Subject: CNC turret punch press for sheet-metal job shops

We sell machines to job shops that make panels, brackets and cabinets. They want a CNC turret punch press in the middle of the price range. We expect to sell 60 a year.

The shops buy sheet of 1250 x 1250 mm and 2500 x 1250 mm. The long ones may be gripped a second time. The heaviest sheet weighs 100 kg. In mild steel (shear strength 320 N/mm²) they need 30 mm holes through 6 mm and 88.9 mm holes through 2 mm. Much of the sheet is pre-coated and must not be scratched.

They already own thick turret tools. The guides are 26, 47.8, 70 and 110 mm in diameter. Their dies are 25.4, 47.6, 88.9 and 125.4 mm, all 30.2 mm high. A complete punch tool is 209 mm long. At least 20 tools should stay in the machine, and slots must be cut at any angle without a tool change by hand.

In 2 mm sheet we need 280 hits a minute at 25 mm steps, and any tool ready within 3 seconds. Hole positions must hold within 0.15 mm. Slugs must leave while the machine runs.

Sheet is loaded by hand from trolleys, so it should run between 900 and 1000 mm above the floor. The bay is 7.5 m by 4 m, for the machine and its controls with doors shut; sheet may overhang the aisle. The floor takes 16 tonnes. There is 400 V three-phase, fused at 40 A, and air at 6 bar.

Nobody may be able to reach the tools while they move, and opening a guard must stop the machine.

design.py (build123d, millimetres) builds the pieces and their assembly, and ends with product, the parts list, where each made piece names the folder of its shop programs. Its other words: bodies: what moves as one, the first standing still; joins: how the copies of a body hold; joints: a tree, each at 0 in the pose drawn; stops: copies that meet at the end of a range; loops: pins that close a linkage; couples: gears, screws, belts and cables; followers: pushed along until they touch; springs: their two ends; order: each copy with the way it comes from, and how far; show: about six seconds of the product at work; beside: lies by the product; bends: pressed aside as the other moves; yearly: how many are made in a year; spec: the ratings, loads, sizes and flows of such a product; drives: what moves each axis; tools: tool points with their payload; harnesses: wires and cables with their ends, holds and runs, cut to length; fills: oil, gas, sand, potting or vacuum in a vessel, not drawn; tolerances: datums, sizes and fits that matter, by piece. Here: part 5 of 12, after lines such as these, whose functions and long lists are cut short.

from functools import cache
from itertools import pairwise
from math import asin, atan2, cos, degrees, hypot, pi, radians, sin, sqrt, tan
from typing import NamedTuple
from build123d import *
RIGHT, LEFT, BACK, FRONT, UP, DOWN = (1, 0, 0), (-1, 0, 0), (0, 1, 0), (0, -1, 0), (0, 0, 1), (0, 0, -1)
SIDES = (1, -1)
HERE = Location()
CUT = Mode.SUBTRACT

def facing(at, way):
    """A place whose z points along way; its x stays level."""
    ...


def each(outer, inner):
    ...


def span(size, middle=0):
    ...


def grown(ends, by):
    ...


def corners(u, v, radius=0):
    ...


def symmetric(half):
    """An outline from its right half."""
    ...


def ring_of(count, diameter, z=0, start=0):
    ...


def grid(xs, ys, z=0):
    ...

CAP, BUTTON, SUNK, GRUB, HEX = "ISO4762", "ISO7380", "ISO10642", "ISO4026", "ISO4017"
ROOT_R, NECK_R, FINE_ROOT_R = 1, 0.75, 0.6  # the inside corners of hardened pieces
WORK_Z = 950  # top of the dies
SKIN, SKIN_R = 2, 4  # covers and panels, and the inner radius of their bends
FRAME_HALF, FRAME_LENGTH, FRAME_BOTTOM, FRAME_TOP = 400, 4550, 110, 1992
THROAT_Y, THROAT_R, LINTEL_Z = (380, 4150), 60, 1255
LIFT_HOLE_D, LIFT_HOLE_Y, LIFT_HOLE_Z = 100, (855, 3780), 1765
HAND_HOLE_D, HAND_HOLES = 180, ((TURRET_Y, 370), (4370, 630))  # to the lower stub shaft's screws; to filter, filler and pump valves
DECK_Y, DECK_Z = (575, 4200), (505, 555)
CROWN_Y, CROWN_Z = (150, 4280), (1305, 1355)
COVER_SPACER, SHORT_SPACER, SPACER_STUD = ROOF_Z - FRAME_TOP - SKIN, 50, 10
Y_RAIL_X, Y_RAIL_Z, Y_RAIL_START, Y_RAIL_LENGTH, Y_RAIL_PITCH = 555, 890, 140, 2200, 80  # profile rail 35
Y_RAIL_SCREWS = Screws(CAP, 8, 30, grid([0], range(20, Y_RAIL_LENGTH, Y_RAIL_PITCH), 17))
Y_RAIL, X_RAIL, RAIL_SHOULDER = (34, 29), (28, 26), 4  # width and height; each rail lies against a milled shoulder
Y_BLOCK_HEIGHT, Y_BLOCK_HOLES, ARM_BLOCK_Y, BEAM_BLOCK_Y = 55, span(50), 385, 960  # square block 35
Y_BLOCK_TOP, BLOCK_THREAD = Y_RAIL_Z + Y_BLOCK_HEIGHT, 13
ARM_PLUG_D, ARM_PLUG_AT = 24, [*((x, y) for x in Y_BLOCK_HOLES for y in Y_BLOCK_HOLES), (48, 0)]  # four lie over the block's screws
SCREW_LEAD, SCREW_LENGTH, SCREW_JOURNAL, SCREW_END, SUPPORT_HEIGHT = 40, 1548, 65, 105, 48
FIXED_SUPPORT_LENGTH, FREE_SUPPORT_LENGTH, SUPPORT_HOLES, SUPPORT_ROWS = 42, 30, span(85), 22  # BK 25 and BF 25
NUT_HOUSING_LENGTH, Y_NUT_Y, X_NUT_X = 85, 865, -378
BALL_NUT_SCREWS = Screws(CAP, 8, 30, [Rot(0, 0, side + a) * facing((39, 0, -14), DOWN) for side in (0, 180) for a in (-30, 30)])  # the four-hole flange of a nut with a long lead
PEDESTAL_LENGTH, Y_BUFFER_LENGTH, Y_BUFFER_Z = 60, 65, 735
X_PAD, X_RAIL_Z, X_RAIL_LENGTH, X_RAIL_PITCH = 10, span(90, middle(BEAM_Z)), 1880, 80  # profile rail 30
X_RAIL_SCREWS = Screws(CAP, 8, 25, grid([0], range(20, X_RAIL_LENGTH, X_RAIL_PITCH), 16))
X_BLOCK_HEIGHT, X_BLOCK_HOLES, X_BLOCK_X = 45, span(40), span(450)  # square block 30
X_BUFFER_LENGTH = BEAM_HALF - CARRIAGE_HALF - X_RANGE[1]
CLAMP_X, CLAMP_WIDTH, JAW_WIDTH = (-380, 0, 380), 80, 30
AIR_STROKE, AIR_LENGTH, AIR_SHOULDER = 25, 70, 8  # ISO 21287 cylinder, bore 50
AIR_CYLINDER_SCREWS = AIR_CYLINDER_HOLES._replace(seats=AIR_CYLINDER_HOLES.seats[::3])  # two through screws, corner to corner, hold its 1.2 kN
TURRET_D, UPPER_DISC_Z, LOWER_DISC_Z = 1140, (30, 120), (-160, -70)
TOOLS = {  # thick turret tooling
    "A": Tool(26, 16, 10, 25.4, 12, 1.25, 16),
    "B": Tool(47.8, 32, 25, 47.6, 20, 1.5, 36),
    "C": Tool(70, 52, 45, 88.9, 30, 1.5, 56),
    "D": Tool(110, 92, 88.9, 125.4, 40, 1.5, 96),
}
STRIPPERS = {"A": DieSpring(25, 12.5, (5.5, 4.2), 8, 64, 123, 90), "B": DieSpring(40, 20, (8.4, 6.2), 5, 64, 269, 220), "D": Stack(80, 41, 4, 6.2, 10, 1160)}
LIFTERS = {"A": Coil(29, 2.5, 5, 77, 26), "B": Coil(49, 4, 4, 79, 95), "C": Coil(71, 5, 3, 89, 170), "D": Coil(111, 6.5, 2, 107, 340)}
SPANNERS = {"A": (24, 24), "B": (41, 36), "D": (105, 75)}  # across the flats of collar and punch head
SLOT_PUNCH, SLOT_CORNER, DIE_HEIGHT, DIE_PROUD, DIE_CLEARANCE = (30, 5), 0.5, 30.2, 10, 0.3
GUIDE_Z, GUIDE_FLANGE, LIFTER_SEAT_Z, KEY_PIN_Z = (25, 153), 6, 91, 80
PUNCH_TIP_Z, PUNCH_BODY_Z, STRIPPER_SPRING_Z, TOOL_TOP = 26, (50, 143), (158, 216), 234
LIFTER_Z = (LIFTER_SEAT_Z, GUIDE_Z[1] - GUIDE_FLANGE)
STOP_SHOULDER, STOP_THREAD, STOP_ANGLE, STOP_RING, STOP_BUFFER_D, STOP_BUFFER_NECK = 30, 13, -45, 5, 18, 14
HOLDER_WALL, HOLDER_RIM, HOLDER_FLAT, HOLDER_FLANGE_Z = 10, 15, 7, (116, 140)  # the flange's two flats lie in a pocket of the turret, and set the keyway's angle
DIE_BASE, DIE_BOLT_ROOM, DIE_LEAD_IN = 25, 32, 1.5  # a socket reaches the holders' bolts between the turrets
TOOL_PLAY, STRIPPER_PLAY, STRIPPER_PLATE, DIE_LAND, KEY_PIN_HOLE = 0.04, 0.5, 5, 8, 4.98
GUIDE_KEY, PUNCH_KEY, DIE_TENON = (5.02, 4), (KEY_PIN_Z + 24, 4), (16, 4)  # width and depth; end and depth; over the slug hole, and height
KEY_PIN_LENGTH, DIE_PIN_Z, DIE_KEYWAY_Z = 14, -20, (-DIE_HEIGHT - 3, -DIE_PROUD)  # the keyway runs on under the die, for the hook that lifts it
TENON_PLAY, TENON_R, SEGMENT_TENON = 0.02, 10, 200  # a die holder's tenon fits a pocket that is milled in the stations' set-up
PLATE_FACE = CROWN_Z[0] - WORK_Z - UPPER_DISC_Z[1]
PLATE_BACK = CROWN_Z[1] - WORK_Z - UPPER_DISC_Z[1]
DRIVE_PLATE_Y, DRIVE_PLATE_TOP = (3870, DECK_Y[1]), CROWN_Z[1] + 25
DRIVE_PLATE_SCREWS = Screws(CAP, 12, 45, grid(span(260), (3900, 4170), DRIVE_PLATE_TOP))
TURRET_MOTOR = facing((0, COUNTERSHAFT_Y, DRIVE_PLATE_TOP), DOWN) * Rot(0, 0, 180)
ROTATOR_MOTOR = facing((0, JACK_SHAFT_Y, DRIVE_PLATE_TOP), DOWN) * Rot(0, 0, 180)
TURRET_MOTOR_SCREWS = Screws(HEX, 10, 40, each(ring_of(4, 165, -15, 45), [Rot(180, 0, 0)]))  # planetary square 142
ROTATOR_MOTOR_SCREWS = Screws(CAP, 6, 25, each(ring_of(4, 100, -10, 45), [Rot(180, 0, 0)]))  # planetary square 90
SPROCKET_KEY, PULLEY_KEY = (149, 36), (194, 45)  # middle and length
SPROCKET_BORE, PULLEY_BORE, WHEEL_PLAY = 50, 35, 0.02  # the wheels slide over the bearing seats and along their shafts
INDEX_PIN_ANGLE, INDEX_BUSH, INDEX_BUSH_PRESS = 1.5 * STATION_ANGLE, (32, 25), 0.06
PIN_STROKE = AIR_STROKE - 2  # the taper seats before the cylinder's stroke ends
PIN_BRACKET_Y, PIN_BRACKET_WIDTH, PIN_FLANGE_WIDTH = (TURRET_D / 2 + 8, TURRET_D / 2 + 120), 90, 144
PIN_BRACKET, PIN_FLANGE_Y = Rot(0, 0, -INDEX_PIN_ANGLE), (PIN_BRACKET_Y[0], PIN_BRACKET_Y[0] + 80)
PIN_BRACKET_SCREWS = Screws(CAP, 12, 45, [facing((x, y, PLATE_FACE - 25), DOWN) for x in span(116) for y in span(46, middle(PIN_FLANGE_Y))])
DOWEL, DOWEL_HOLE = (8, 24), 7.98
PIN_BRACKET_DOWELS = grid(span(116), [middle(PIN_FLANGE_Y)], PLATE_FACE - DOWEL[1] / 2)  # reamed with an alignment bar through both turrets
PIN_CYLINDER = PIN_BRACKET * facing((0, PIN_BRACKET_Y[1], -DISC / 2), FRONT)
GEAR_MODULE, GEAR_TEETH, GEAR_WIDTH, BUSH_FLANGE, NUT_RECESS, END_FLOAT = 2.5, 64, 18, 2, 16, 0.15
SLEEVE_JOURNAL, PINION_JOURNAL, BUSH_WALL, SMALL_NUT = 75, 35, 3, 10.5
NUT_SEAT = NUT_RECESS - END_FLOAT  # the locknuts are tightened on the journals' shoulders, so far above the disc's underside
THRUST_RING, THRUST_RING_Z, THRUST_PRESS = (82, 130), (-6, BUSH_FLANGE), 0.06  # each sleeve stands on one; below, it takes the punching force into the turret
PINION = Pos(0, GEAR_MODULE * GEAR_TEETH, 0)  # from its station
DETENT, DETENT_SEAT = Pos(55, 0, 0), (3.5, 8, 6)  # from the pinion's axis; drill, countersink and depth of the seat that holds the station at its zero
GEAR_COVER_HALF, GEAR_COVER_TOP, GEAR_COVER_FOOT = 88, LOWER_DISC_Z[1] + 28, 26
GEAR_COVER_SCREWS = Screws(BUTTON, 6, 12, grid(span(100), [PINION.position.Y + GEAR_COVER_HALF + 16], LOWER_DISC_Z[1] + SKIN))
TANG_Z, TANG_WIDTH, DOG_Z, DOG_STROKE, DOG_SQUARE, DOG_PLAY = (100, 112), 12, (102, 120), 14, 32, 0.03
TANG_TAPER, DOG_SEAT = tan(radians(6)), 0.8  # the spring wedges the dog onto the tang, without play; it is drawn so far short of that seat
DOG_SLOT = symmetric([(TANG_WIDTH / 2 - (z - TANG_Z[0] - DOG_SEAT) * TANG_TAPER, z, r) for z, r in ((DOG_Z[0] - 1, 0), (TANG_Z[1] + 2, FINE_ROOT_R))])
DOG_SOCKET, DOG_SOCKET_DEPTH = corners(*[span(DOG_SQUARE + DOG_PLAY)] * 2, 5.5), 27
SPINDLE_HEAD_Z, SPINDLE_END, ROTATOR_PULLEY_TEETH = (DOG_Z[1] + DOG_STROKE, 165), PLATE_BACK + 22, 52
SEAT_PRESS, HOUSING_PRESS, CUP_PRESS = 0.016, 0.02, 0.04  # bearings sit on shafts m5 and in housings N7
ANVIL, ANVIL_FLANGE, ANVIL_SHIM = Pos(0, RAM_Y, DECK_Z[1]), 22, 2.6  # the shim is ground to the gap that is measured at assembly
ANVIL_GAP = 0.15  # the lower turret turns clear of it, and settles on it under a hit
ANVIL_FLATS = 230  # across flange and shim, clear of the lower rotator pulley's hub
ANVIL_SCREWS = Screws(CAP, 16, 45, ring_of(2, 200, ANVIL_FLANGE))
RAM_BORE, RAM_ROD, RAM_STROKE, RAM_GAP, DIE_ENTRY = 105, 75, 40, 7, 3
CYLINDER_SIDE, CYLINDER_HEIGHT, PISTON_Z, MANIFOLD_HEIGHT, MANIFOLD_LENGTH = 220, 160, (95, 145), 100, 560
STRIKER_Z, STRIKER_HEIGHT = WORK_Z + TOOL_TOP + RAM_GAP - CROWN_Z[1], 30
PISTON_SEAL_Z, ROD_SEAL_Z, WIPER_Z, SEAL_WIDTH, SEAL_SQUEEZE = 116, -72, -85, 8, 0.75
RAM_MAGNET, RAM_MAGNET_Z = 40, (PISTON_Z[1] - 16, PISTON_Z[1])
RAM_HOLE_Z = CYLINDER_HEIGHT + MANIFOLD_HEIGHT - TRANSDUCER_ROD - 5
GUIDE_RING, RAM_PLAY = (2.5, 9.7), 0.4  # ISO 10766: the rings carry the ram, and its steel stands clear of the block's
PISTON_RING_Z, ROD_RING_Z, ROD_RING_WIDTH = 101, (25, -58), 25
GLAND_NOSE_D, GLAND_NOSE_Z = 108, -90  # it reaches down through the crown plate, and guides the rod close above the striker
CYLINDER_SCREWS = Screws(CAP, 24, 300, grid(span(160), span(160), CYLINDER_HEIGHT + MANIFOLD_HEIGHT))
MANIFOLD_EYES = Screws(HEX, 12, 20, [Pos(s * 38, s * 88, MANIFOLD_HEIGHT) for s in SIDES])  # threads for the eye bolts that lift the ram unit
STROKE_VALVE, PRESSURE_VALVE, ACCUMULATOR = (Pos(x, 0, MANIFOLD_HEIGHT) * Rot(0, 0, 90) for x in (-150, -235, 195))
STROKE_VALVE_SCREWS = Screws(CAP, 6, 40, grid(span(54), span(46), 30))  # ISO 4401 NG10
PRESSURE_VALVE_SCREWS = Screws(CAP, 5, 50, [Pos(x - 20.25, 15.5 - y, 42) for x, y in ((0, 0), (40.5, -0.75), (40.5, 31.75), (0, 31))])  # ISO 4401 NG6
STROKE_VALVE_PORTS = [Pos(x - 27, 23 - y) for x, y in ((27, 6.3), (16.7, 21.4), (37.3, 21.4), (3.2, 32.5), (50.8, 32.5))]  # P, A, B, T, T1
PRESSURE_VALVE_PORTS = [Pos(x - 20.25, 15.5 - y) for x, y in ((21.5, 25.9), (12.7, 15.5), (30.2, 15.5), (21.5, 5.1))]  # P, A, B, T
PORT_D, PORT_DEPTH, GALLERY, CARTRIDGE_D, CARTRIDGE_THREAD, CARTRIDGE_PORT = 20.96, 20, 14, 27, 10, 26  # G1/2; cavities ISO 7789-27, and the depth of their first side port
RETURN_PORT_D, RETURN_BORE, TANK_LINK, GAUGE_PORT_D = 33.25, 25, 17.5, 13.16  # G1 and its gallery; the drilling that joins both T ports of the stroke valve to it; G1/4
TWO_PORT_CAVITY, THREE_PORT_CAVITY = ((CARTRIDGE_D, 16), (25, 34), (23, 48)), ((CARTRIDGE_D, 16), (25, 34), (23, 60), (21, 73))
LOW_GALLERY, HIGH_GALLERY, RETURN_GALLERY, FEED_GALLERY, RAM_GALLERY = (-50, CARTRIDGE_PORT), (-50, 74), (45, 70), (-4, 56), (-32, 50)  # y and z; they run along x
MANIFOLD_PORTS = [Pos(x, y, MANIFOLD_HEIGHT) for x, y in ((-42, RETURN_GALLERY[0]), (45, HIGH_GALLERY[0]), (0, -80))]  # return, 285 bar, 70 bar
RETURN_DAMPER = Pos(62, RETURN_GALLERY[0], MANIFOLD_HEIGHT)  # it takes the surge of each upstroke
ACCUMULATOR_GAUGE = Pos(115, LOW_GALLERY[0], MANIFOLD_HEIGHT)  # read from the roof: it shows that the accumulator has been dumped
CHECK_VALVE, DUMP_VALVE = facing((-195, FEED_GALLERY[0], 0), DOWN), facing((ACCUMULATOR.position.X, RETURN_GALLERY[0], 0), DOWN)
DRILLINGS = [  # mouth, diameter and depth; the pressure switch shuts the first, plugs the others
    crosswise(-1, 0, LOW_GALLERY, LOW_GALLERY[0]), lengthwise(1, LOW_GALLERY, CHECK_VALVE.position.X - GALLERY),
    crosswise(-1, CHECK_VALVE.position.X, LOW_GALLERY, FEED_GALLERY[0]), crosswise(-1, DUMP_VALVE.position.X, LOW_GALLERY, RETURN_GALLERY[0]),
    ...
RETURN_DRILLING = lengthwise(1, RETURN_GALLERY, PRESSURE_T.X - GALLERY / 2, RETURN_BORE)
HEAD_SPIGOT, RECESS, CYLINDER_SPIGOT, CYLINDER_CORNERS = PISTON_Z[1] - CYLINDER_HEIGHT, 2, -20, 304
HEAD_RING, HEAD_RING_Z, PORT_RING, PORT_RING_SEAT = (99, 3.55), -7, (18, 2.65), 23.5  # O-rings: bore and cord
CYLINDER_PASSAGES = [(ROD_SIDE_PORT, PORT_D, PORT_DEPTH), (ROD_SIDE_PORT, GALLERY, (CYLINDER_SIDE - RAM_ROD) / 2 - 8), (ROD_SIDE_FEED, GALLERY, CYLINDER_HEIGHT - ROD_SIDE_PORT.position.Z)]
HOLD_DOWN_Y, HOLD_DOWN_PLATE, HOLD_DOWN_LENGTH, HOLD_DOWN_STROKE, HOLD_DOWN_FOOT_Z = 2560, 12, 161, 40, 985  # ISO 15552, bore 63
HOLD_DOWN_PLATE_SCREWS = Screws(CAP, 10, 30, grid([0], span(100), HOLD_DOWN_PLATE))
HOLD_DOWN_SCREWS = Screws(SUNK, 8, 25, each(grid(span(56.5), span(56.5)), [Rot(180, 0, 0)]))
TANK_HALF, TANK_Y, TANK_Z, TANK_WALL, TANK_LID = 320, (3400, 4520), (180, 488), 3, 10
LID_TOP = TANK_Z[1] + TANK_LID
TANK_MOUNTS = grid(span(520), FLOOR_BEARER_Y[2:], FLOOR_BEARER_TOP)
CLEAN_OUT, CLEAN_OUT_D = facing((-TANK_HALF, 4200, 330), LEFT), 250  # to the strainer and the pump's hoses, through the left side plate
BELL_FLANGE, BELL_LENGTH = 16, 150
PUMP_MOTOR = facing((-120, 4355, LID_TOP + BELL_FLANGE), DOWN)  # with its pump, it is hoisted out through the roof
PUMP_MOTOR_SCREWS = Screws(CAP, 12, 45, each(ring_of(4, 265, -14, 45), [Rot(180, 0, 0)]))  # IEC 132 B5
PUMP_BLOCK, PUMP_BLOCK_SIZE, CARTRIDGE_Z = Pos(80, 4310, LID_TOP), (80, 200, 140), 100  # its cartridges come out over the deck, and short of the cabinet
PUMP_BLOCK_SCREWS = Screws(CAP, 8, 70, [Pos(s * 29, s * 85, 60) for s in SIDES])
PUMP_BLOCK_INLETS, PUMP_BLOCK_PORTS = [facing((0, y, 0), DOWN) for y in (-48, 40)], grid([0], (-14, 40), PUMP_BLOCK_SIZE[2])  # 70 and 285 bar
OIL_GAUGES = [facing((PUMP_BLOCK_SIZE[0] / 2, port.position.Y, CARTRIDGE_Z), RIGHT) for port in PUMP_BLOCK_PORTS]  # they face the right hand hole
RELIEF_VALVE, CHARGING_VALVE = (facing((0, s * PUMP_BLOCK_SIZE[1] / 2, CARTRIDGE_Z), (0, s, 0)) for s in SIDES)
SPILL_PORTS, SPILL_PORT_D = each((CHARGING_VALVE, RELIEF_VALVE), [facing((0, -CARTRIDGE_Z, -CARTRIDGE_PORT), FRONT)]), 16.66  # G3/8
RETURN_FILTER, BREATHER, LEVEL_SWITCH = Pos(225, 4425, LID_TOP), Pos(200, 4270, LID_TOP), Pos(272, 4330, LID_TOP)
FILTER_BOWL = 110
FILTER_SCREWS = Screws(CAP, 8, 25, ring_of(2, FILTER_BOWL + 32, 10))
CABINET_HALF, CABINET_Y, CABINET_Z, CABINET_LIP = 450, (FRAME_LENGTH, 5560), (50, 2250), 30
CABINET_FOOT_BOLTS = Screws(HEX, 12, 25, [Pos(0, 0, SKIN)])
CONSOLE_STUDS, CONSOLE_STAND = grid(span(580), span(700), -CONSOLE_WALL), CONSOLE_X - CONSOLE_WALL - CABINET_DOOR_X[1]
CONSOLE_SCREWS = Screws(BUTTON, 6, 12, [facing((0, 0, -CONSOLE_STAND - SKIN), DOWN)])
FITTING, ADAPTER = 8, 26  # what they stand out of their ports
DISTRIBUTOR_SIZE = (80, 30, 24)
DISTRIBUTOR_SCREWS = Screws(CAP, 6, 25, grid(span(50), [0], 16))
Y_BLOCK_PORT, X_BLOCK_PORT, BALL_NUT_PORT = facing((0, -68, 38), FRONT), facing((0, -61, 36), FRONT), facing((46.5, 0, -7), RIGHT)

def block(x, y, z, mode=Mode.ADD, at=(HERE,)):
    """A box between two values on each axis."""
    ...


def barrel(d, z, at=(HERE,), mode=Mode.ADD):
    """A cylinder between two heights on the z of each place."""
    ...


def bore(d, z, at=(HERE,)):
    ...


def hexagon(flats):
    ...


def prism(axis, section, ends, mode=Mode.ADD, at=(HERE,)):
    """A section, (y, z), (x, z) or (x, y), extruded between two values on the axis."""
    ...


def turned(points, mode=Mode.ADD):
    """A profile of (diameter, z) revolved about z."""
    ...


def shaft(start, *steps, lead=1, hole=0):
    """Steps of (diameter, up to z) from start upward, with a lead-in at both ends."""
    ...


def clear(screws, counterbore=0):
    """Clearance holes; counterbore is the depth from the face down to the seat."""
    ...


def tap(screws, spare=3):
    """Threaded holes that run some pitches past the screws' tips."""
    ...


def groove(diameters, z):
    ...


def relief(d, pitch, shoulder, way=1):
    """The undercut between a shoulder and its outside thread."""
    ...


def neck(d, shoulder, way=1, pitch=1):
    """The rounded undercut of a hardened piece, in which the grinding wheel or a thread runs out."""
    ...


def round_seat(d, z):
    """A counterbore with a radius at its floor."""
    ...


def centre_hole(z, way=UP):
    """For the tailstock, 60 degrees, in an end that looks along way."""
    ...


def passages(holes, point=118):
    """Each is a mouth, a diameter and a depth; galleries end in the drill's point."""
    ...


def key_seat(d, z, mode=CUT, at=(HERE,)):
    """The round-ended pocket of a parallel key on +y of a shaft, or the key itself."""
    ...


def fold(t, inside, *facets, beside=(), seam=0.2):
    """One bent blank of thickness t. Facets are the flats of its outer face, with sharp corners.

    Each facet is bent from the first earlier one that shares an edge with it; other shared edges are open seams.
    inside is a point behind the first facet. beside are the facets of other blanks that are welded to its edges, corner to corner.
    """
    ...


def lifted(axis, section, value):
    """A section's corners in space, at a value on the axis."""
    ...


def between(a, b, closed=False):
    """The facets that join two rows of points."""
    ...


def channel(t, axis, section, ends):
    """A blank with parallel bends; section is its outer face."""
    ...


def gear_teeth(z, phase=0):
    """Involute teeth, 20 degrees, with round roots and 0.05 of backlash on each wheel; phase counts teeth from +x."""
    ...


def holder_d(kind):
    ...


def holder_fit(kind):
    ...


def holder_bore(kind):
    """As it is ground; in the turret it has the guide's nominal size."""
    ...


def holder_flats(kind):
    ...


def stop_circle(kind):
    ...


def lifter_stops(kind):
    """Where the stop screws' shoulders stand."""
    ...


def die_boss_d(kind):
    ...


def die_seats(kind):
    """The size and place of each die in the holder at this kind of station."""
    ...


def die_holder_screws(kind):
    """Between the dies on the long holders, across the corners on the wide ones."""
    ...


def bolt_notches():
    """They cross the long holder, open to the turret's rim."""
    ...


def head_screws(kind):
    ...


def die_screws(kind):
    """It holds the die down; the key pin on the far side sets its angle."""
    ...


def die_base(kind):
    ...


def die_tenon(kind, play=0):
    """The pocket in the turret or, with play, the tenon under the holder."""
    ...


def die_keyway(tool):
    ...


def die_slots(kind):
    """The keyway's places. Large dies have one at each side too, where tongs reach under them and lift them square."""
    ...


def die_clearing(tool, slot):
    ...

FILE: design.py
def make_drive_plate():
    with BuildPart() as part:
        prism("z", corners(span(310), DRIVE_PLATE_Y, 15), (CROWN_Z[1], DRIVE_PLATE_TOP))
        for motor, spigot, screws in ((TURRET_MOTOR, 130, TURRET_MOTOR_SCREWS), (ROTATOR_MOTOR, 80, ROTATOR_MOTOR_SCREWS)):
            bore(spigot, (0, 25), [motor])
            tap(screws.on([motor]), spare=10)
        clear(DRIVE_PLATE_SCREWS)
    return part.part


def make_index_bush():
    """z runs inward from the rim; the taper is 1 in 5."""
    d, length = INDEX_BUSH
    with BuildPart() as part:
        turned([(22, 1), (d + INDEX_BUSH_PRESS, 1), (d + INDEX_BUSH_PRESS, length), (d - 1, length + 1), (22 - length / 5, length + 1)])
    return part.part


def make_index_pin():
    back = -(PIN_BRACKET_Y[1] - TURRET_D / 2 - AIR_SHOULDER - PIN_STROKE)
    with BuildPart() as part:
        turned([(0, back), (28, back), (29.96, back + 1), (29.96, -6), (22, -2), (22, 1), (18.2, 20), (0, 20)])
        bore(12, (back, back + 28))  # rod thread M12 x 1.25
    return part.part


def make_pin_bracket():
    with BuildPart() as part:
        block(span(PIN_BRACKET_WIDTH), PIN_BRACKET_Y, (-80, PLATE_FACE))
        block(span(PIN_FLANGE_WIDTH), PIN_FLANGE_Y, (PLATE_FACE - 25, PLATE_FACE))
        own = PIN_BRACKET.inverse() * PIN_CYLINDER
        bore(30, (0, 120), [own])
        tap(AIR_CYLINDER_SCREWS.on([own]))
        clear(PIN_BRACKET_SCREWS)
        bore(DOWEL[0] + 0.01, span(2 * DOWEL[1]), PIN_BRACKET_DOWELS)
    return part.part


def make_anvil():
    height = WORK_Z + LOWER_DISC_Z[0] - ANVIL_GAP - DECK_Z[1]
    with BuildPart() as part:
        shaft(ANVIL_SHIM, (240, ANVIL_FLANGE), (156, height), lead=2, hole=104)
        fillet(part.edges().filter_by(GeomType.CIRCLE).filter_by_position(Axis.Z, *span(1, ANVIL_FLANGE)).sort_by(SortBy.RADIUS)[0], 6)
        block(span(250), span(ANVIL_FLATS), (0, height), Mode.INTERSECT)
        clear(ANVIL_SCREWS)
    return part.part


def make_anvil_shim():
    with BuildPart() as part:
        with BuildSketch() as outline:
            Circle(120)
            Rectangle(250, ANVIL_FLATS, mode=Mode.INTERSECT)
        extrude(outline.sketch, ANVIL_SHIM)
        bore(110, (0, ANVIL_SHIM))
        clear(ANVIL_SCREWS)
    return part.part


def make_rotator_spindle():
    with BuildPart() as part:
        shaft(SPINDLE_HEAD_Z[0], (50, SPINDLE_HEAD_Z[1]), (PULLEY_BORE - WHEEL_PLAY, PLATE_FACE), (30 + SEAT_PRESS, PLATE_BACK), (30, SPINDLE_END), hole=11)  # M30 x 1.5 at its end
        relief(30, 1.5, PLATE_BACK - 2)
        prism("z", DOG_SOCKET, (SPINDLE_HEAD_Z[0], SPINDLE_HEAD_Z[0] + DOG_SOCKET_DEPTH), CUT)
        key_seat(PULLEY_BORE, span(PULLEY_KEY[1], PULLEY_KEY[0]))
    return part.part


def make_rotator_dog():
    top = DOG_Z[1] + 26
    with BuildPart() as part:
        shaft(DOG_Z[0], (44, DOG_Z[1]))
        prism("z", corners(span(DOG_SQUARE), span(DOG_SQUARE), 6), (DOG_Z[1], top))
        prism("x", DOG_SLOT, span(50), CUT)
        bore(5, (DOG_Z[0], top))  # a key reaches the rod's end
        bore(8, (top - 20, top))
    return part.part


def gear_z(disc):
    return (disc[1] + BUSH_FLANGE, disc[1] + BUSH_FLANGE + GEAR_WIDTH)


def tang_flat(side, z):
    """z: of the tang's root and tip."""
    return [(side * TANG_WIDTH / 2, z[0], ROOT_R), (side * 15, z[0]), (side * 15, z[1]), (side * (TANG_WIDTH / 2 - abs(z[1] - z[0]) * TANG_TAPER), z[1])]


def tang(z):
    for s in SIDES:
        prism("x", tang_flat(s, z), span(40), CUT)


def detent_seat(underside):
    drill, mouth, depth = DETENT_SEAT
    with Locations(DETENT * facing((0, 0, underside), DOWN)):
        CounterSinkHole(drill / 2, mouth / 2, depth, 90)


def make_upper_index_pinion():
    (low, high), teeth = UPPER_DISC_Z, gear_z(UPPER_DISC_Z)
    with BuildPart() as part:
        shaft(low + 4, (30, low + NUT_SEAT), (PINION_JOURNAL, high + BUSH_FLANGE), (28, high + TANG_Z[1]))  # M30 x 1.5 at its foot
        neck(30, low + NUT_SEAT, -1, pitch=1.5)
        gear_teeth(teeth, phase=0.5)
        detent_seat(teeth[0])
        neck(PINION_JOURNAL, teeth[0], -1)
        neck(28, teeth[1])
        tang([high + z for z in TANG_Z])
        centre_hole(high + TANG_Z[1])
    return part.part


def make_lower_index_pinion():
    (low, high), teeth = LOWER_DISC_Z, gear_z(LOWER_DISC_Z)
    with BuildPart() as part:
        shaft(low - TANG_Z[1], (28, low + 4), (30, low + NUT_SEAT), (PINION_JOURNAL, high + 10))  # M30 x 1.5 under the bush
        neck(30, low + NUT_SEAT, -1, pitch=1.5)
        gear_teeth(teeth, phase=0.5)
        detent_seat(teeth[0])
        neck(PINION_JOURNAL, teeth[0], -1)
        tang([low - z for z in TANG_Z])
        centre_hole(low - TANG_Z[1], DOWN)
    return part.part


def guide_keyway(tool):
    return corners(span(GUIDE_KEY[0]), (-tool.guide / 2 - GUIDE_KEY[1], 0), FINE_ROOT_R)


def guide_bore(kind, d):
    """A thick turret station's bore, with the lifter spring's seat, the keyway and the threads for the stop screws."""
    top = HOLDER_FLANGE_Z[1]
    bore(d, (UPPER_DISC_Z[0], top))
    round_seat(LIFTERS[kind].outer + 1, (LIFTER_SEAT_Z, top))
    prism("z", guide_keyway(TOOLS[kind]), (UPPER_DISC_Z[0], top), CUT)
    bore(8, (-STOP_THREAD - 3, 0), lifter_stops(kind))


def die_pocket(kind, place=HERE):
    """What a thick turret die seat has round it: slug hole, lead-in, keyway and the thread for the set screw."""
    bore(TOOLS[kind].slug, (LOWER_DISC_Z[0], 0), [place])
    with Locations(place * Pos(0, 0, -DIE_PROUD)):
        Cone(TOOLS[kind].die / 2 - DIE_LEAD_IN, TOOLS[kind].die / 2 + DIE_LEAD_IN, 2 * DIE_LEAD_IN, align=(Align.CENTER, Align.CENTER, Align.MAX), mode=CUT)
    prism("z", die_keyway(TOOLS[kind]), DIE_KEYWAY_Z, CUT, each([place], die_slots(kind)))
    bore(6, (-12, 15), each([place], die_screws(kind).seats))


def make_punch_sleeve():
    teeth = gear_z(UPPER_DISC_Z)
    with BuildPart() as part:
        shaft(UPPER_DISC_Z[0] + 1, (70, UPPER_DISC_Z[0] + NUT_SEAT), (SLEEVE_JOURNAL, teeth[1] - 2))  # M70 x 2 at its foot
        neck(70, UPPER_DISC_Z[0] + NUT_SEAT, -1, pitch=2)
        gear_teeth(teeth)
        neck(SLEEVE_JOURNAL, teeth[0], -1)
        guide_bore("B", TOOLS["B"].guide)
    return part.part


def make_die_sleeve():
    teeth = gear_z(LOWER_DISC_Z)
    with BuildPart() as part:
        shaft(LOWER_DISC_Z[0] + 1, (70, LOWER_DISC_Z[0] + NUT_SEAT), (SLEEVE_JOURNAL, teeth[1]), (die_boss_d("B"), -DIE_PROUD))  # M70 x 2 at its foot
        neck(70, LOWER_DISC_Z[0] + NUT_SEAT, -1, pitch=2)
        gear_teeth(teeth)
        neck(SLEEVE_JOURNAL, teeth[0], -1)
        neck(die_boss_d("B"), teeth[1])
        round_seat(TOOLS["B"].die + 0.02, (-DIE_HEIGHT, 0))
        die_pocket("B")
    return part.part


def make_thrust_ring():
    with BuildPart() as part:
        shaft(THRUST_RING_Z[0], (THRUST_RING[1] + THRUST_PRESS, THRUST_RING_Z[1]), lead=0.5, hole=THRUST_RING[0])
    return part.part


def make_gear_cover():
    """It keeps slugs and scale out of the die's gears, and their grease in."""
    x, y, sole = span(2 * GEAR_COVER_HALF), grown((0, PINION.position.Y), GEAR_COVER_HALF), LOWER_DISC_Z[1]
    top, rim = (lifted("z", corners(x, y), z) for z in (GEAR_COVER_TOP, sole + SKIN))
    with BuildPart() as part:
        fold(SKIN, rim[0], top, *between(top, rim, True), lifted("z", corners(x, (y[1], y[1] + GEAR_COVER_FOOT)), sole + SKIN))
        block(grown(x, -10), (y[0], y[0] + SKIN), (sole, sole + SKIN))  # its front stands on the turret
        bore(die_boss_d("B") + 2, (sole, 0))
        clear(GEAR_COVER_SCREWS)
    return part.part


# ---------------------------------------------------------------- Stations and tools


def tool_holder(kind):
    shoulder, top = HOLDER_FLANGE_Z
    with BuildPart() as part:
        shaft(UPPER_DISC_Z[0], (holder_fit(kind), shoulder), (holder_d(kind) + 2 * HOLDER_RIM, top))
        neck(holder_fit(kind), shoulder, -1)
        guide_bore(kind, holder_bore(kind))
        for s in SIDES:
            block((s * holder_flats(kind) / 2, s * holder_d(kind)), span(2 * holder_d(kind)), HOLDER_FLANGE_Z, CUT)
    return part.part


def stop_ring(kind):
    z = (GUIDE_Z[1], GUIDE_Z[1] + STOP_RING)
    with BuildPart() as part:
        barrel(stop_circle(kind) + STOP_BUFFER_NECK + 2 * STOP_RING, z)
        block(span(2 * stop_circle(kind)), span(stop_circle(kind)), z, Mode.INTERSECT, [Rot(0, 0, STOP_ANGLE)])
        bore(round(TOOLS[kind].guide) + 2, z)
        bore(STOP_BUFFER_NECK, (0, STOP_SHOULDER), lifter_stops(kind))
    return part.part


def die_holder(kind):
    sole = LOWER_DISC_Z[1]
    with BuildPart() as part:
        prism("z", die_tenon(kind, TENON_PLAY), (sole - DIE_TENON[1], sole))
        if kind == "B":
            prism("z", die_base(kind), (sole, -DIE_PROUD))
            for notch in bolt_notches():
                prism("z", notch, (sole + DIE_BASE, 0), CUT)
        else:
            prism("z", die_base(kind), (sole, sole + DIE_BASE))
            shaft(sole, (die_boss_d(kind), -DIE_PROUD))
        for size, place in die_seats(kind):
            bore(TOOLS[size].die + 0.02, (-DIE_HEIGHT, 0), [place])
            die_pocket(size, place)
        clear(die_holder_screws(kind))
    return part.part


def slot_outline(play=0):
    return corners(*(span(size + play) for size in SLOT_PUNCH), SLOT_CORNER + play / 2)


def point_hole(tool, slot, z, play):
    if slot:
        prism("z", slot_outline(play), z, CUT)
    else:
        bore(tool.point + play, z)


def punch_guide(kind, slot=False):
    tool = TOOLS[kind]
    with BuildPart() as part:
        shaft(GUIDE_Z[0], (tool.guide - TOOL_PLAY, LIFTER_Z[1]), (LIFTERS[kind].outer, GUIDE_Z[1]))
        neck(tool.guide - TOOL_PLAY, LIFTER_Z[1], -1)
        bore(tool.body, (GUIDE_Z[0] + STRIPPER_PLATE, GUIDE_Z[1]))
        bore(tool.collar, (PUNCH_BODY_Z[1], GUIDE_Z[1]))
        bore(tool.collar + 0.4, (PUNCH_BODY_Z[1] - 3, PUNCH_BODY_Z[1]))
        point_hole(tool, slot, GUIDE_Z, STRIPPER_PLAY)
        if slot:
            bore(KEY_PIN_HOLE, (0, tool.guide), [facing((0, 0, KEY_PIN_Z), FRONT)])
    return part.part


def punch_keyway(tool):
    with BuildPart() as part:
        prism("y", corners(span(GUIDE_KEY[0]), (PUNCH_TIP_Z, PUNCH_KEY[0]), 2.5), (PUNCH_KEY[1] - tool.body / 2, -tool.body))
        fillet(part.faces().sort_by(Axis.Y)[-1].edges(), ROOT_R)
    return part.part


def slot_point(shoulder):
    """It blends into the punch's end face, whose diameter is shoulder."""
    root = PUNCH_BODY_Z[0]
    with BuildPart() as part:
        barrel(shoulder + 4 * ROOT_R, (root, root + 1))
        prism("z", slot_outline(), (PUNCH_TIP_Z, root))
        fillet(part.faces().filter_by(Plane.XY).sort_by(Axis.Z)[1].inner_wires()[0].edges(), ROOT_R)
        barrel(shoulder, (PUNCH_TIP_Z, root + 1), mode=Mode.INTERSECT)
    return part.part


def punch(kind, slot=False):
    tool, root = TOOLS[kind], PUNCH_BODY_Z[0]
    with BuildPart() as part:
        shaft(PUNCH_BODY_Z[0], (tool.body - TOOL_PLAY, PUNCH_BODY_Z[1]), (tool.stem, TOOL_TOP - 2), lead=0.5)
        centre_hole(TOOL_TOP - 2)
        neck(tool.stem, PUNCH_BODY_Z[1])
        if slot:
            add(slot_point(tool.body - TOOL_PLAY - 1))
            add(punch_keyway(tool), mode=CUT)
        else:
            turned([(0, PUNCH_TIP_Z), (tool.point, PUNCH_TIP_Z), (tool.point, root, ROOT_R), (tool.body - TOOL_PLAY - 1, root), (0, root + 1)])
    return part.part


def spanner_flats(across):
    return [corners((s * across / 2, s * (across / 2 + 8)), span(across)) for s in SIDES]


def spring_collar(kind):
    tool = TOOLS[kind]
    with BuildPart() as part:
        shaft(PUNCH_BODY_Z[1], (tool.collar, GUIDE_Z[1]), (round(tool.guide), STRIPPER_SPRING_Z[0]), lead=0.5, hole=tool.stem + 0.3)
        neck(tool.collar, GUIDE_Z[1], -1)
        for flat in spanner_flats(SPANNERS[kind][0]):
            prism("z", flat, (0, TOOL_TOP), CUT)
    return part.part


def punch_head(kind):
    tool = TOOLS[kind]
    with BuildPart() as part:
        shaft(STRIPPER_SPRING_Z[1], (STRIPPERS[kind].outer + 2, TOOL_TOP), hole=tool.stem)
        for flat in spanner_flats(SPANNERS[kind][1]):
            prism("z", flat, (0, TOOL_TOP), CUT)
        bore(6, (-12, 12), head_screws(kind).seats)
    return part.part


def die(kind, slot=False):
    tool = TOOLS[kind]
    with BuildPart() as part:
        shaft(-DIE_HEIGHT, (tool.die, 0))
        point_hole(tool, slot, (-DIE_HEIGHT, 0), DIE_CLEARANCE)
        clearing = die_clearing(tool, slot)
        turned([(0, -DIE_HEIGHT), (clearing, -DIE_HEIGHT), (clearing, -DIE_LAND, ROOT_R * slot), (0, -DIE_LAND)], CUT)
        if slot:
            bore(KEY_PIN_HOLE, (0, tool.die), [facing((0, 0, DIE_PIN_Z), BACK)])
    return part.part


def make_tool_holder_a():
    return tool_holder("A")


def make_tool_holder_b():
    return tool_holder("B")


def make_tool_holder_c():
    return tool_holder("C")


def make_tool_holder_d():
    return tool_holder("D")


def make_stop_ring_a():
    return stop_ring("A")


def make_stop_ring_b():
    return stop_ring("B")


def make_stop_ring_d():
    return stop_ring("D")


def make_die_holder_ab():
    return die_holder("B")


def make_die_holder_c():
    return die_holder("C")


def make_die_holder_d():
    return die_holder("D")


def make_guide_a():
    return punch_guide("A")


def make_guide_b():
    return punch_guide("B")


def make_guide_d():
    return punch_guide("D")


def make_punch_a():
    return punch("A")


def make_punch_b():
    return punch("B")


def make_punch_d():
    return punch("D")


def make_collar_a():
    return spring_collar("A")


def make_collar_b():
    return spring_collar("B")


def make_collar_d():
    return spring_collar("D")


def make_punch_head_a():
    return punch_head("A")


def make_punch_head_b():
    return punch_head("B")


def make_punch_head_d():
    return punch_head("D")


def make_die_a():
    return die("A")


def make_die_b():
    return die("B")


def make_die_d():
    return die("D")


def make_slot_guide():
    return punch_guide("B", slot=True)


def make_slot_punch():
    return punch("B", slot=True)


def make_slot_die():
    return die("B", slot=True)


# ---------------------------------------------------------------- Ram and power pack


def make_ram_cylinder():
    with BuildPart() as part:
        barrel(CYLINDER_CORNERS, (0, CYLINDER_HEIGHT))
        block(span(CYLINDER_SIDE), span(CYLINDER_SIDE), (0, CYLINDER_HEIGHT), Mode.INTERSECT)
        shaft(GLAND_NOSE_Z, (GLAND_NOSE_D, 0))
        shaft(CYLINDER_SPIGOT, (109.97, 2), lead=0.5)
        bore(RAM_BORE, (PISTON_Z[0] - RAM_STROKE, CYLINDER_HEIGHT))
        bore(RAM_ROD + RAM_PLAY, (GLAND_NOSE_Z, CYLINDER_HEIGHT))
        for z in ROD_RING_Z:
            bore(RAM_ROD + 2 * GUIDE_RING[0], (z, z + ROD_RING_WIDTH))
        for z in (ROD_SEAL_Z, WIPER_Z):
            bore(RAM_ROD + 10, (z, z + SEAL_WIDTH))
        clear(CYLINDER_SCREWS)
        passages(CYLINDER_PASSAGES)
        turned([(RAM_BORE, CYLINDER_HEIGHT - 2.5), (RAM_BORE + 2, CYLINDER_HEIGHT), (RAM_BORE, CYLINDER_HEIGHT)], CUT)  # lead-in for the seals
    return part.part


def make_ram():
    foot = STRIKER_Z + STRIKER_HEIGHT
    with BuildPart() as part:
        shaft(foot, (RAM_ROD - 0.06, PISTON_Z[0]), (RAM_BORE - RAM_PLAY, PISTON_Z[1]), lead=2)
        groove((RAM_BORE - 2 * GUIDE_RING[0], RAM_BORE), (PISTON_RING_Z, PISTON_RING_Z + GUIDE_RING[1]))
        neck(RAM_ROD - 0.06, PISTON_Z[0], -1)
        turned(corners((RAM_BORE - 10, RAM_BORE), (PISTON_SEAL_Z, PISTON_SEAL_Z + SEAL_WIDTH)), CUT)
        bore(36, (foot, foot + 41))  # M36 x 2
        bore(30, (foot, foot + 42))
        bore(36.4, (foot + 37, foot + 41))
        bore(13, (RAM_HOLE_Z, PISTON_Z[1]))  # the transducer's rod
        bore(RAM_MAGNET, RAM_MAGNET_Z)
    return part.part


def make_striker():
    with BuildPart() as part:
        shaft(STRIKER_Z, (90, STRIKER_Z + STRIKER_HEIGHT), (36, STRIKER_Z + STRIKER_HEIGHT + 34), lead=2)
        neck(36, STRIKER_Z + STRIKER_HEIGHT, pitch=2)
        for s in SIDES:
            prism("y", corners((s * 40, s * 50), (STRIKER_Z + 10, STRIKER_Z + 2 * STRIKER_HEIGHT), ROOT_R), span(90), CUT)  # spanner flats
    return part.part


def manifold_passages():
    blind, (_, high), (_, back), (_, feed) = MANIFOLD_HEIGHT - 10, HIGH_GALLERY, RETURN_GALLERY, FEED_GALLERY
    holes = [(ACCUMULATOR, 26.44, 20), (RETURN_DAMPER, 26.44, 20), (Pos(0, 0, MANIFOLD_HEIGHT), 18, 28), (PRESSURE_VALVE * Pos(12.75, -16.25), 4.1, 5)]  # G3/4, the transducer's M18 x 1.5, the locating pin
    holes += [(mouth, PORT_D, PORT_DEPTH) for mouth in MANIFOLD_PORTS[1:] + [mouth for mouth, _, _ in DRILLINGS]]
    holes += [(mouth, RETURN_PORT_D, PORT_DEPTH) for mouth in (MANIFOLD_PORTS[0], RETURN_DRILLING[0])] + [(ACCUMULATOR_GAUGE, GAUGE_PORT_D, 14)]
    for d, mouths, floors in ((GALLERY - 1, [*MANIFOLD_PORTS[1:], ACCUMULATOR, Pos(0, 0, MANIFOLD_HEIGHT)], (high, RECESS, LOW_GALLERY[1], HEAD_SPIGOT + RECESS)),
                              (5.5, [ACCUMULATOR_GAUGE], LOW_GALLERY[1:]),
                              (RETURN_BORE - 2, [MANIFOLD_PORTS[0], RETURN_DAMPER], (back, back)),
                              (11, each([STROKE_VALVE], STROKE_VALVE_PORTS), (feed - 3, RAM_GALLERY[1] - 3, blind, back - 3, back - 3)),
                              (7.5, each([PRESSURE_VALVE], PRESSURE_VALVE_PORTS), (high - 3, feed, blind, high - 3))):
        holes += [(mouth, d, MANIFOLD_HEIGHT - floor) for mouth, floor in zip(mouths, floors)]
    holes += [(mouth, GALLERY - 1, height - mouth.position.Z) for mouth, height in ((CHECK_VALVE, feed), (DUMP_VALVE, back), (facing((0, RAM_GALLERY[0], HEAD_SPIGOT + RECESS), DOWN), RAM_GALLERY[1]))]
    return holes + [(mouth, *step) for mouth in (CHECK_VALVE, DUMP_VALVE) for step in TWO_PORT_CAVITY] + DRILLINGS + [RETURN_DRILLING]


def make_manifold():
    """It is also the cylinder's head."""
    with BuildPart() as part:
        block(span(MANIFOLD_LENGTH), span(CYLINDER_SIDE), (0, MANIFOLD_HEIGHT))
        shaft(HEAD_SPIGOT, (RAM_BORE - 0.05, 2))
        groove((HEAD_RING[0], RAM_BORE), span(4.8, HEAD_RING_Z))
        bore(RAM_BORE - 20, (HEAD_SPIGOT, HEAD_SPIGOT + RECESS))  # the oil gets at the piston while it rests here
        bore(PORT_RING_SEAT, (-MANIFOLD_HEIGHT, RECESS - MANIFOLD_HEIGHT), MANIFOLD_PORTS[2:])
        clear(CYLINDER_SCREWS.within(Pos(0, 0, CYLINDER_HEIGHT)))
        passages(manifold_passages())
        tap(STROKE_VALVE_SCREWS.on([STROKE_VALVE]))
        tap(PRESSURE_VALVE_SCREWS.on([PRESSURE_VALVE]))
        tap(MANIFOLD_EYES)
    return part.part

def pump_block_passages():
    """The large pump passes the charging valve, the small one the relief valve; both return under the oil."""
    mouths = PUMP_BLOCK_INLETS + PUMP_BLOCK_PORTS
    holes = [(mouth, PORT_D, PORT_DEPTH) for mouth in mouths] + [(mouth, GALLERY - 1, abs(mouth.position.Z - CARTRIDGE_Z)) for mouth in mouths]
    holes += [(mouth, *step) for step in ((GAUGE_PORT_D, 14), (5.5, PUMP_BLOCK_SIZE[0] / 2)) for mouth in OIL_GAUGES]
    for mouth, steps, outlet in zip((CHARGING_VALVE, RELIEF_VALVE), (THREE_PORT_CAVITY, TWO_PORT_CAVITY), PUMP_BLOCK_PORTS):
        holes += [(mouth, *step) for step in (*steps, (GALLERY, abs(mouth.position.Y - outlet.position.Y) + GALLERY / 2))]
    return holes + [(mouth, *step) for step in ((SPILL_PORT_D, 14), (GALLERY - 1, CARTRIDGE_Z)) for mouth in SPILL_PORTS]


def make_pump_block():
    with BuildPart() as part:
        block(*map(span, PUMP_BLOCK_SIZE[:2]), (0, PUMP_BLOCK_SIZE[2]))
        passages(pump_block_passages(), point=140)
        clear(PUMP_BLOCK_SCREWS, counterbore=PUMP_BLOCK_SIZE[2])
    return part.part


def make_hold_down_plate():
    with BuildPart() as part:
        prism("z", corners(span(80), span(122), 5), (0, HOLD_DOWN_PLATE))
        bore(45.2, (0, HOLD_DOWN_PLATE))  # ISO 15552 mounting 63
        clear(HOLD_DOWN_PLATE_SCREWS)
        clear(HOLD_DOWN_SCREWS)
    return part.part


def make_hold_down_foot():
    top, sole = HOLD_DOWN_PLATE + HOLD_DOWN_LENGTH + 37, LINTEL_Z - HOLD_DOWN_FOOT_Z
    with BuildPart() as part:
        shaft(top, (30, sole - 15), (55, sole))
        bore(16, (top, top + 37))  # rod thread M16 x 1.5
    return part.part


def make_tank_trough():
    with BuildPart() as part:
        channel(TANK_WALL, "y", symmetric([(TANK_HALF, TANK_Z[1]), (TANK_HALF, TANK_Z[0])]), grown(TANK_Y, -TANK_WALL))
        bore(CLEAN_OUT_D, (-TANK_WALL, 0), [CLEAN_OUT])
    return part.part


def make_tank_end():
    with BuildPart() as part:
        prism("y", symmetric([(TANK_HALF, TANK_Z[1]), (TANK_HALF, TANK_Z[0], 2 * TANK_WALL)]), span(TANK_WALL))
    return part.part


def make_tank_baffle():
    """The oil from the filter runs round its near end on the way to the pump."""
    with BuildPart() as part:
        block(span(TANK_WALL, 138), (TANK_Y[0] + 250, TANK_Y[1] - TANK_WALL), (TANK_Z[0] + TANK_WALL, TANK_Z[1] - 30))
    return part.part


def make_tank_foot():
    with BuildPart() as part:
        block(span(600), span(60), (TANK_Z[0] - 20, TANK_Z[0]))
        bore(10, (0, TANK_Z[0]), [Pos(mount.position.X, 0) for mount in TANK_MOUNTS[::2]])
    return part.part


def make_tank_lid():
    z = (LID_TOP - TANK_LID, LID_TOP)
    with BuildPart() as part:
        prism("z", corners(span(2 * TANK_HALF), TANK_Y, 3), z)
        bore(225, (0, BELL_LENGTH), [PUMP_MOTOR])
        tap(PUMP_MOTOR_SCREWS.on([PUMP_MOTOR]))
        tap(PUMP_BLOCK_SCREWS.on([PUMP_BLOCK]))
        prism("z", corners(span(36), span(170), 10), (-TANK_LID, 0), CUT, [PUMP_BLOCK])
        bore(PORT_D, (-TANK_LID, 0), [LEVEL_SWITCH])
        bore(FILTER_BOWL + 2, (-TANK_LID, 0), [RETURN_FILTER])
        tap(FILTER_SCREWS.on([RETURN_FILTER]))
        bore(26.44, (-TANK_LID, 0), [BREATHER])  # G3/4
    return part.part


# ---------------------------------------------------------------- Bought: fasteners

CAP_HEADS = {5: (8.5, 4), 6: (10, 5), 8: (13, 6), 10: (16, 8), 12: (18, 10), 16: (24, 14), 24: (36, 19)}  # across, key
BUTTON_HEADS = {5: (9.5, 3), 6: (10.5, 4), 8: (14, 5)}
HEX_HEADS = {6: (10, 4), 10: (16, 6.4), 12: (18, 7.5), 16: (24, 10), 24: (36, 15)}  # flats, height


@cache
def make_screw(standard, d, length):
    shank = [(0, -length), (d - 1.2, -length), (d, 0.6 - length)]
    with BuildPart() as part:
        if standard == CAP:
            (across, key), top = CAP_HEADS[d], d
            turned([*shank, (d, 0), (across, 0), (across, 0.9 * d), (across - 0.2 * d, top), (0, top)])
        elif standard == BUTTON:
            (across, key), top = BUTTON_HEADS[d], 0.55 * d
            turned([*shank, (d, 0), (across, 0), (across, 0.08 * d), (0.88 * across, 0.25 * d), (1.25 * key, top), (0, top)])
        elif standard == SUNK:
            key, top = BUTTON_HEADS[d][1], 0
            turned([*shank, (d, -0.62 * d), (2.24 * d, 0), (0, 0)])
        else:
            key, top = d / 2, 0
            turned([*shank, (d, 0), (0, 0)])
        if standard == HEX:
            prism("z", hexagon(HEX_HEADS[d][0]), (0, HEX_HEADS[d][1]))
        else:
            prism("z", hexagon(key), (top - 0.55 * key, top), CUT)
    return part.part


def hex_nut(d, flats, height):
    with BuildPart() as part:
        prism("z", hexagon(flats), (0, height))
        bore(d, (0, height))
    return part.part


def make_panel_nut():
    return hex_nut(22, 27, 5)


def make_gland_nut():
    return hex_nut(32, 38, 6)


def locknut(d, outer, width):
    with BuildPart() as part:
        shaft(0, (outer, width), hole=d)
        block(span(5), span(outer / 10), (0, width), CUT, ring_of(4, outer))
    return part.part


def make_turret_locknut():
    return locknut(100, 130, 20)


def face_locknut(d, outer, width):
    """Its locking screw lies in the face that looks away from the shoulder."""
    socket = Rot(0, 0, 45) * Pos((d + outer) / 4, 0, width)
    with BuildPart() as part:
        add(locknut(d, outer, width))
        prism("z", hexagon(2.5), (-3, 0), CUT, [socket])
    return part.part


def make_sleeve_locknut():
    return face_locknut(70, 92, 15)


def make_small_locknut():
    return face_locknut(30, 45, SMALL_NUT)


def make_screw_locknut():
    return locknut(25, 38, 14)


def make_spacer(length):
    """Its origin lies on the cover's outer face."""
    with BuildPart() as part:
        prism("z", hexagon(10), (-SKIN - length, -SKIN))
        barrel(6, (-SKIN - length - SPACER_STUD, -SKIN - length))
        bore(6, (-16, 0))
    return part.part


def parallel_key(d, z):
    with BuildPart() as part:
        key_seat(d, z, Mode.ADD)
    return part.part


def make_sprocket_key():
    return parallel_key(50, span(SPROCKET_KEY[1], SPROCKET_KEY[0]))


def make_pulley_key():
    return parallel_key(PULLEY_BORE, span(PULLEY_KEY[1], PULLEY_KEY[0]))


def make_screw_key():
    return parallel_key(20, (3 - SCREW_END, 31 - SCREW_END))


def dowel(d, length):
    with BuildPart() as part:
        shaft(0, (d, length), lead=d / 10)
    return part.part


def make_jaw_pin():
    return dowel(8, CLAMP_WIDTH)


def make_key_pin():
    return dowel(5, KEY_PIN_LENGTH)


def make_earth_tab():
    with BuildPart() as part:
        barrel(10, (0, 2))
        block(span(6.3), span(0.8), (2, 12))
    return part.part


def make_console_stud():
    with BuildPart() as part:
        shaft(-CONSOLE_STAND, (14, 0), lead=0.5)
        tap(CONSOLE_SCREWS)
    return part.part


def make_shoulder_screw(length, thread=8):
    with BuildPart() as part:
        shaft(-thread, (8, 0), (10, length), (16, length + 7), lead=0.6)
        prism("z", hexagon(5), (length + 3, length + 7), CUT)
    return part.part


def hole_plug(d):
    with BuildPart() as part:
        shaft(-18, (d + 0.1, 0), (d + 6, 2))
        bore(d - 4, (-18, 0))
    return part.part


def make_lift_hole_plug():
    return hole_plug(LIFT_HOLE_D)


def make_hand_hole_plug():
    return hole_plug(HAND_HOLE_D)


def make_levelling_mount():
    with BuildPart() as part:
        prism("z", corners(span(160), span(240), 12), (0, 35))
        block(span(130), span(200), (35, 70))
        prism("z", corners(span(150), span(220), 12), (70, FRAME_BOTTOM))
        prism("x", [(u, v + 52) for u, v in hexagon(27)], span(166))  # the wedge's screw
        bore(24, (FRAME_BOTTOM - 40, FRAME_BOTTOM))
    return part.part


def make_cabinet_foot():
    with BuildPart() as part:
        shaft(-CABINET_Z[0], (80, -32), (24, 0))
        prism("z", hexagon(30), (-12, 0))
        tap(CABINET_FOOT_BOLTS)
    return part.part


def buffer(d, length):
    with BuildPart() as part:
        shaft(-10, (8, 0), (d, length))
    return part.part


def make_y_buffer():
    return buffer(40, Y_BUFFER_LENGTH)


def make_x_buffer():
    return buffer(25, X_BUFFER_LENGTH)


def make_tank_mount():
    with BuildPart() as part:
        shaft(0, (50, 30), (10, 46))
        bore(10, (0, 12))
    return part.part


# ---------------------------------------------------------------- Bought: guides, screws and bearings


def rail_section(width, height, play=0):
    w, waist = width / 2 + play, 0.325 * width + play
    return symmetric([(w, 0), (w, 0.25 * height), (waist, 0.42 * height), (waist, 0.58 * height - play), (w, 0.75 * height - play), (w, height + play)])


def profile_rail(width, height, length, screws):
    with BuildPart() as part:
        prism("y", rail_section(width, height), (0, length))
        clear(screws, counterbore=height)
    return part.part


def make_y_rail():
    return profile_rail(*Y_RAIL, Y_RAIL_LENGTH, Y_RAIL_SCREWS)


def make_x_rail():
    return profile_rail(*X_RAIL, X_RAIL_LENGTH, X_RAIL_SCREWS)


def guide_block(rail, width, lengths, z, holes, port):
    """lengths: of the steel body, and over its end caps with the wipers."""
    with BuildPart() as part:
        block(span(width), span(lengths[0]), z)
        block(span(width - 4), span(lengths[1]), (z[0] + 0.5, port.position.Z + 8))
        prism("y", rail_section(*rail, 0.02), span(lengths[1]), CUT)
        bore(8, (-BLOCK_THREAD, 0), grid(holes, holes, z[1]))
        barrel(8, (-12, 0), [port])  # push-in fitting for grease
    return part.part


def make_y_block():
    return guide_block(Y_RAIL, 70, (80, 112), (7.5, Y_BLOCK_HEIGHT), Y_BLOCK_HOLES, Y_BLOCK_PORT)


def make_x_block():
    return guide_block(X_RAIL, 60, (70, 98), (6, X_BLOCK_HEIGHT), X_BLOCK_HOLES, X_BLOCK_PORT)


def distributor_port(side, lane):
    """Lanes 0 and 1 serve the guide blocks, 2 and 3 the feed and the ball nut."""
    length, _, height = DISTRIBUTOR_SIZE
    return facing((side * (length / 2 + FITTING), span(14)[lane % 2], span(11, height / 2)[lane // 2]), (side, 0, 0))


def make_grease_distributor():
    with BuildPart() as part:
        block(*map(span, DISTRIBUTOR_SIZE[:2]), (0, DISTRIBUTOR_SIZE[2]))
        barrel(8, (-FITTING, 0), [distributor_port(s, lane) for s in SIDES for lane in (0, 1, 2 + (s < 0))])
        clear(DISTRIBUTOR_SCREWS, counterbore=8)
    return part.part


def make_arm_plug():
    with BuildPart() as part:
        turned([(0, 0), (ARM_PLUG_D - 3, 0), (ARM_PLUG_D - 3, -9), (ARM_PLUG_D - 1, -9), (ARM_PLUG_D + 0.1, -7), (ARM_PLUG_D + 0.1, 0), (28, 0), (28, 1), (14, 3.5, 25), (0, 3.5)])
    return part.part


def make_ball_screw():
    with BuildPart() as part:
        shaft(-SCREW_END, (20, -SCREW_JOURNAL), (25, 0), (40, SCREW_LENGTH), (25, SCREW_LENGTH + FREE_SUPPORT_LENGTH))  # screw end 25
        key_seat(20, (3 - SCREW_END, 31 - SCREW_END))
    return part.part


def make_ball_nut():
    with BuildPart() as part:
        shaft(-14, (93, 0), (63, NUT_HOUSING_LENGTH), hole=40.1)
        block(span(100), span(70), (-14, NUT_HOUSING_LENGTH), Mode.INTERSECT)
        bore(9, (-14, 0), BALL_NUT_SCREWS.seats)
    return part.part


def screw_support(z, screws):
    with BuildPart() as part:
        prism("z", symmetric([(53, -SUPPORT_HEIGHT), (53, 22), (32, 22), (32, 32)]), grown(z, -0.5))
        bore(36.1, z)
        bore(44.1, grown(z, -6))
        clear(screws, counterbore=11)
    return part.part


def support_race(z):
    with BuildPart() as part:
        barrel(36, z)
        barrel(44, grown(z, -6.02))
        bore(25, z)
    return part.part
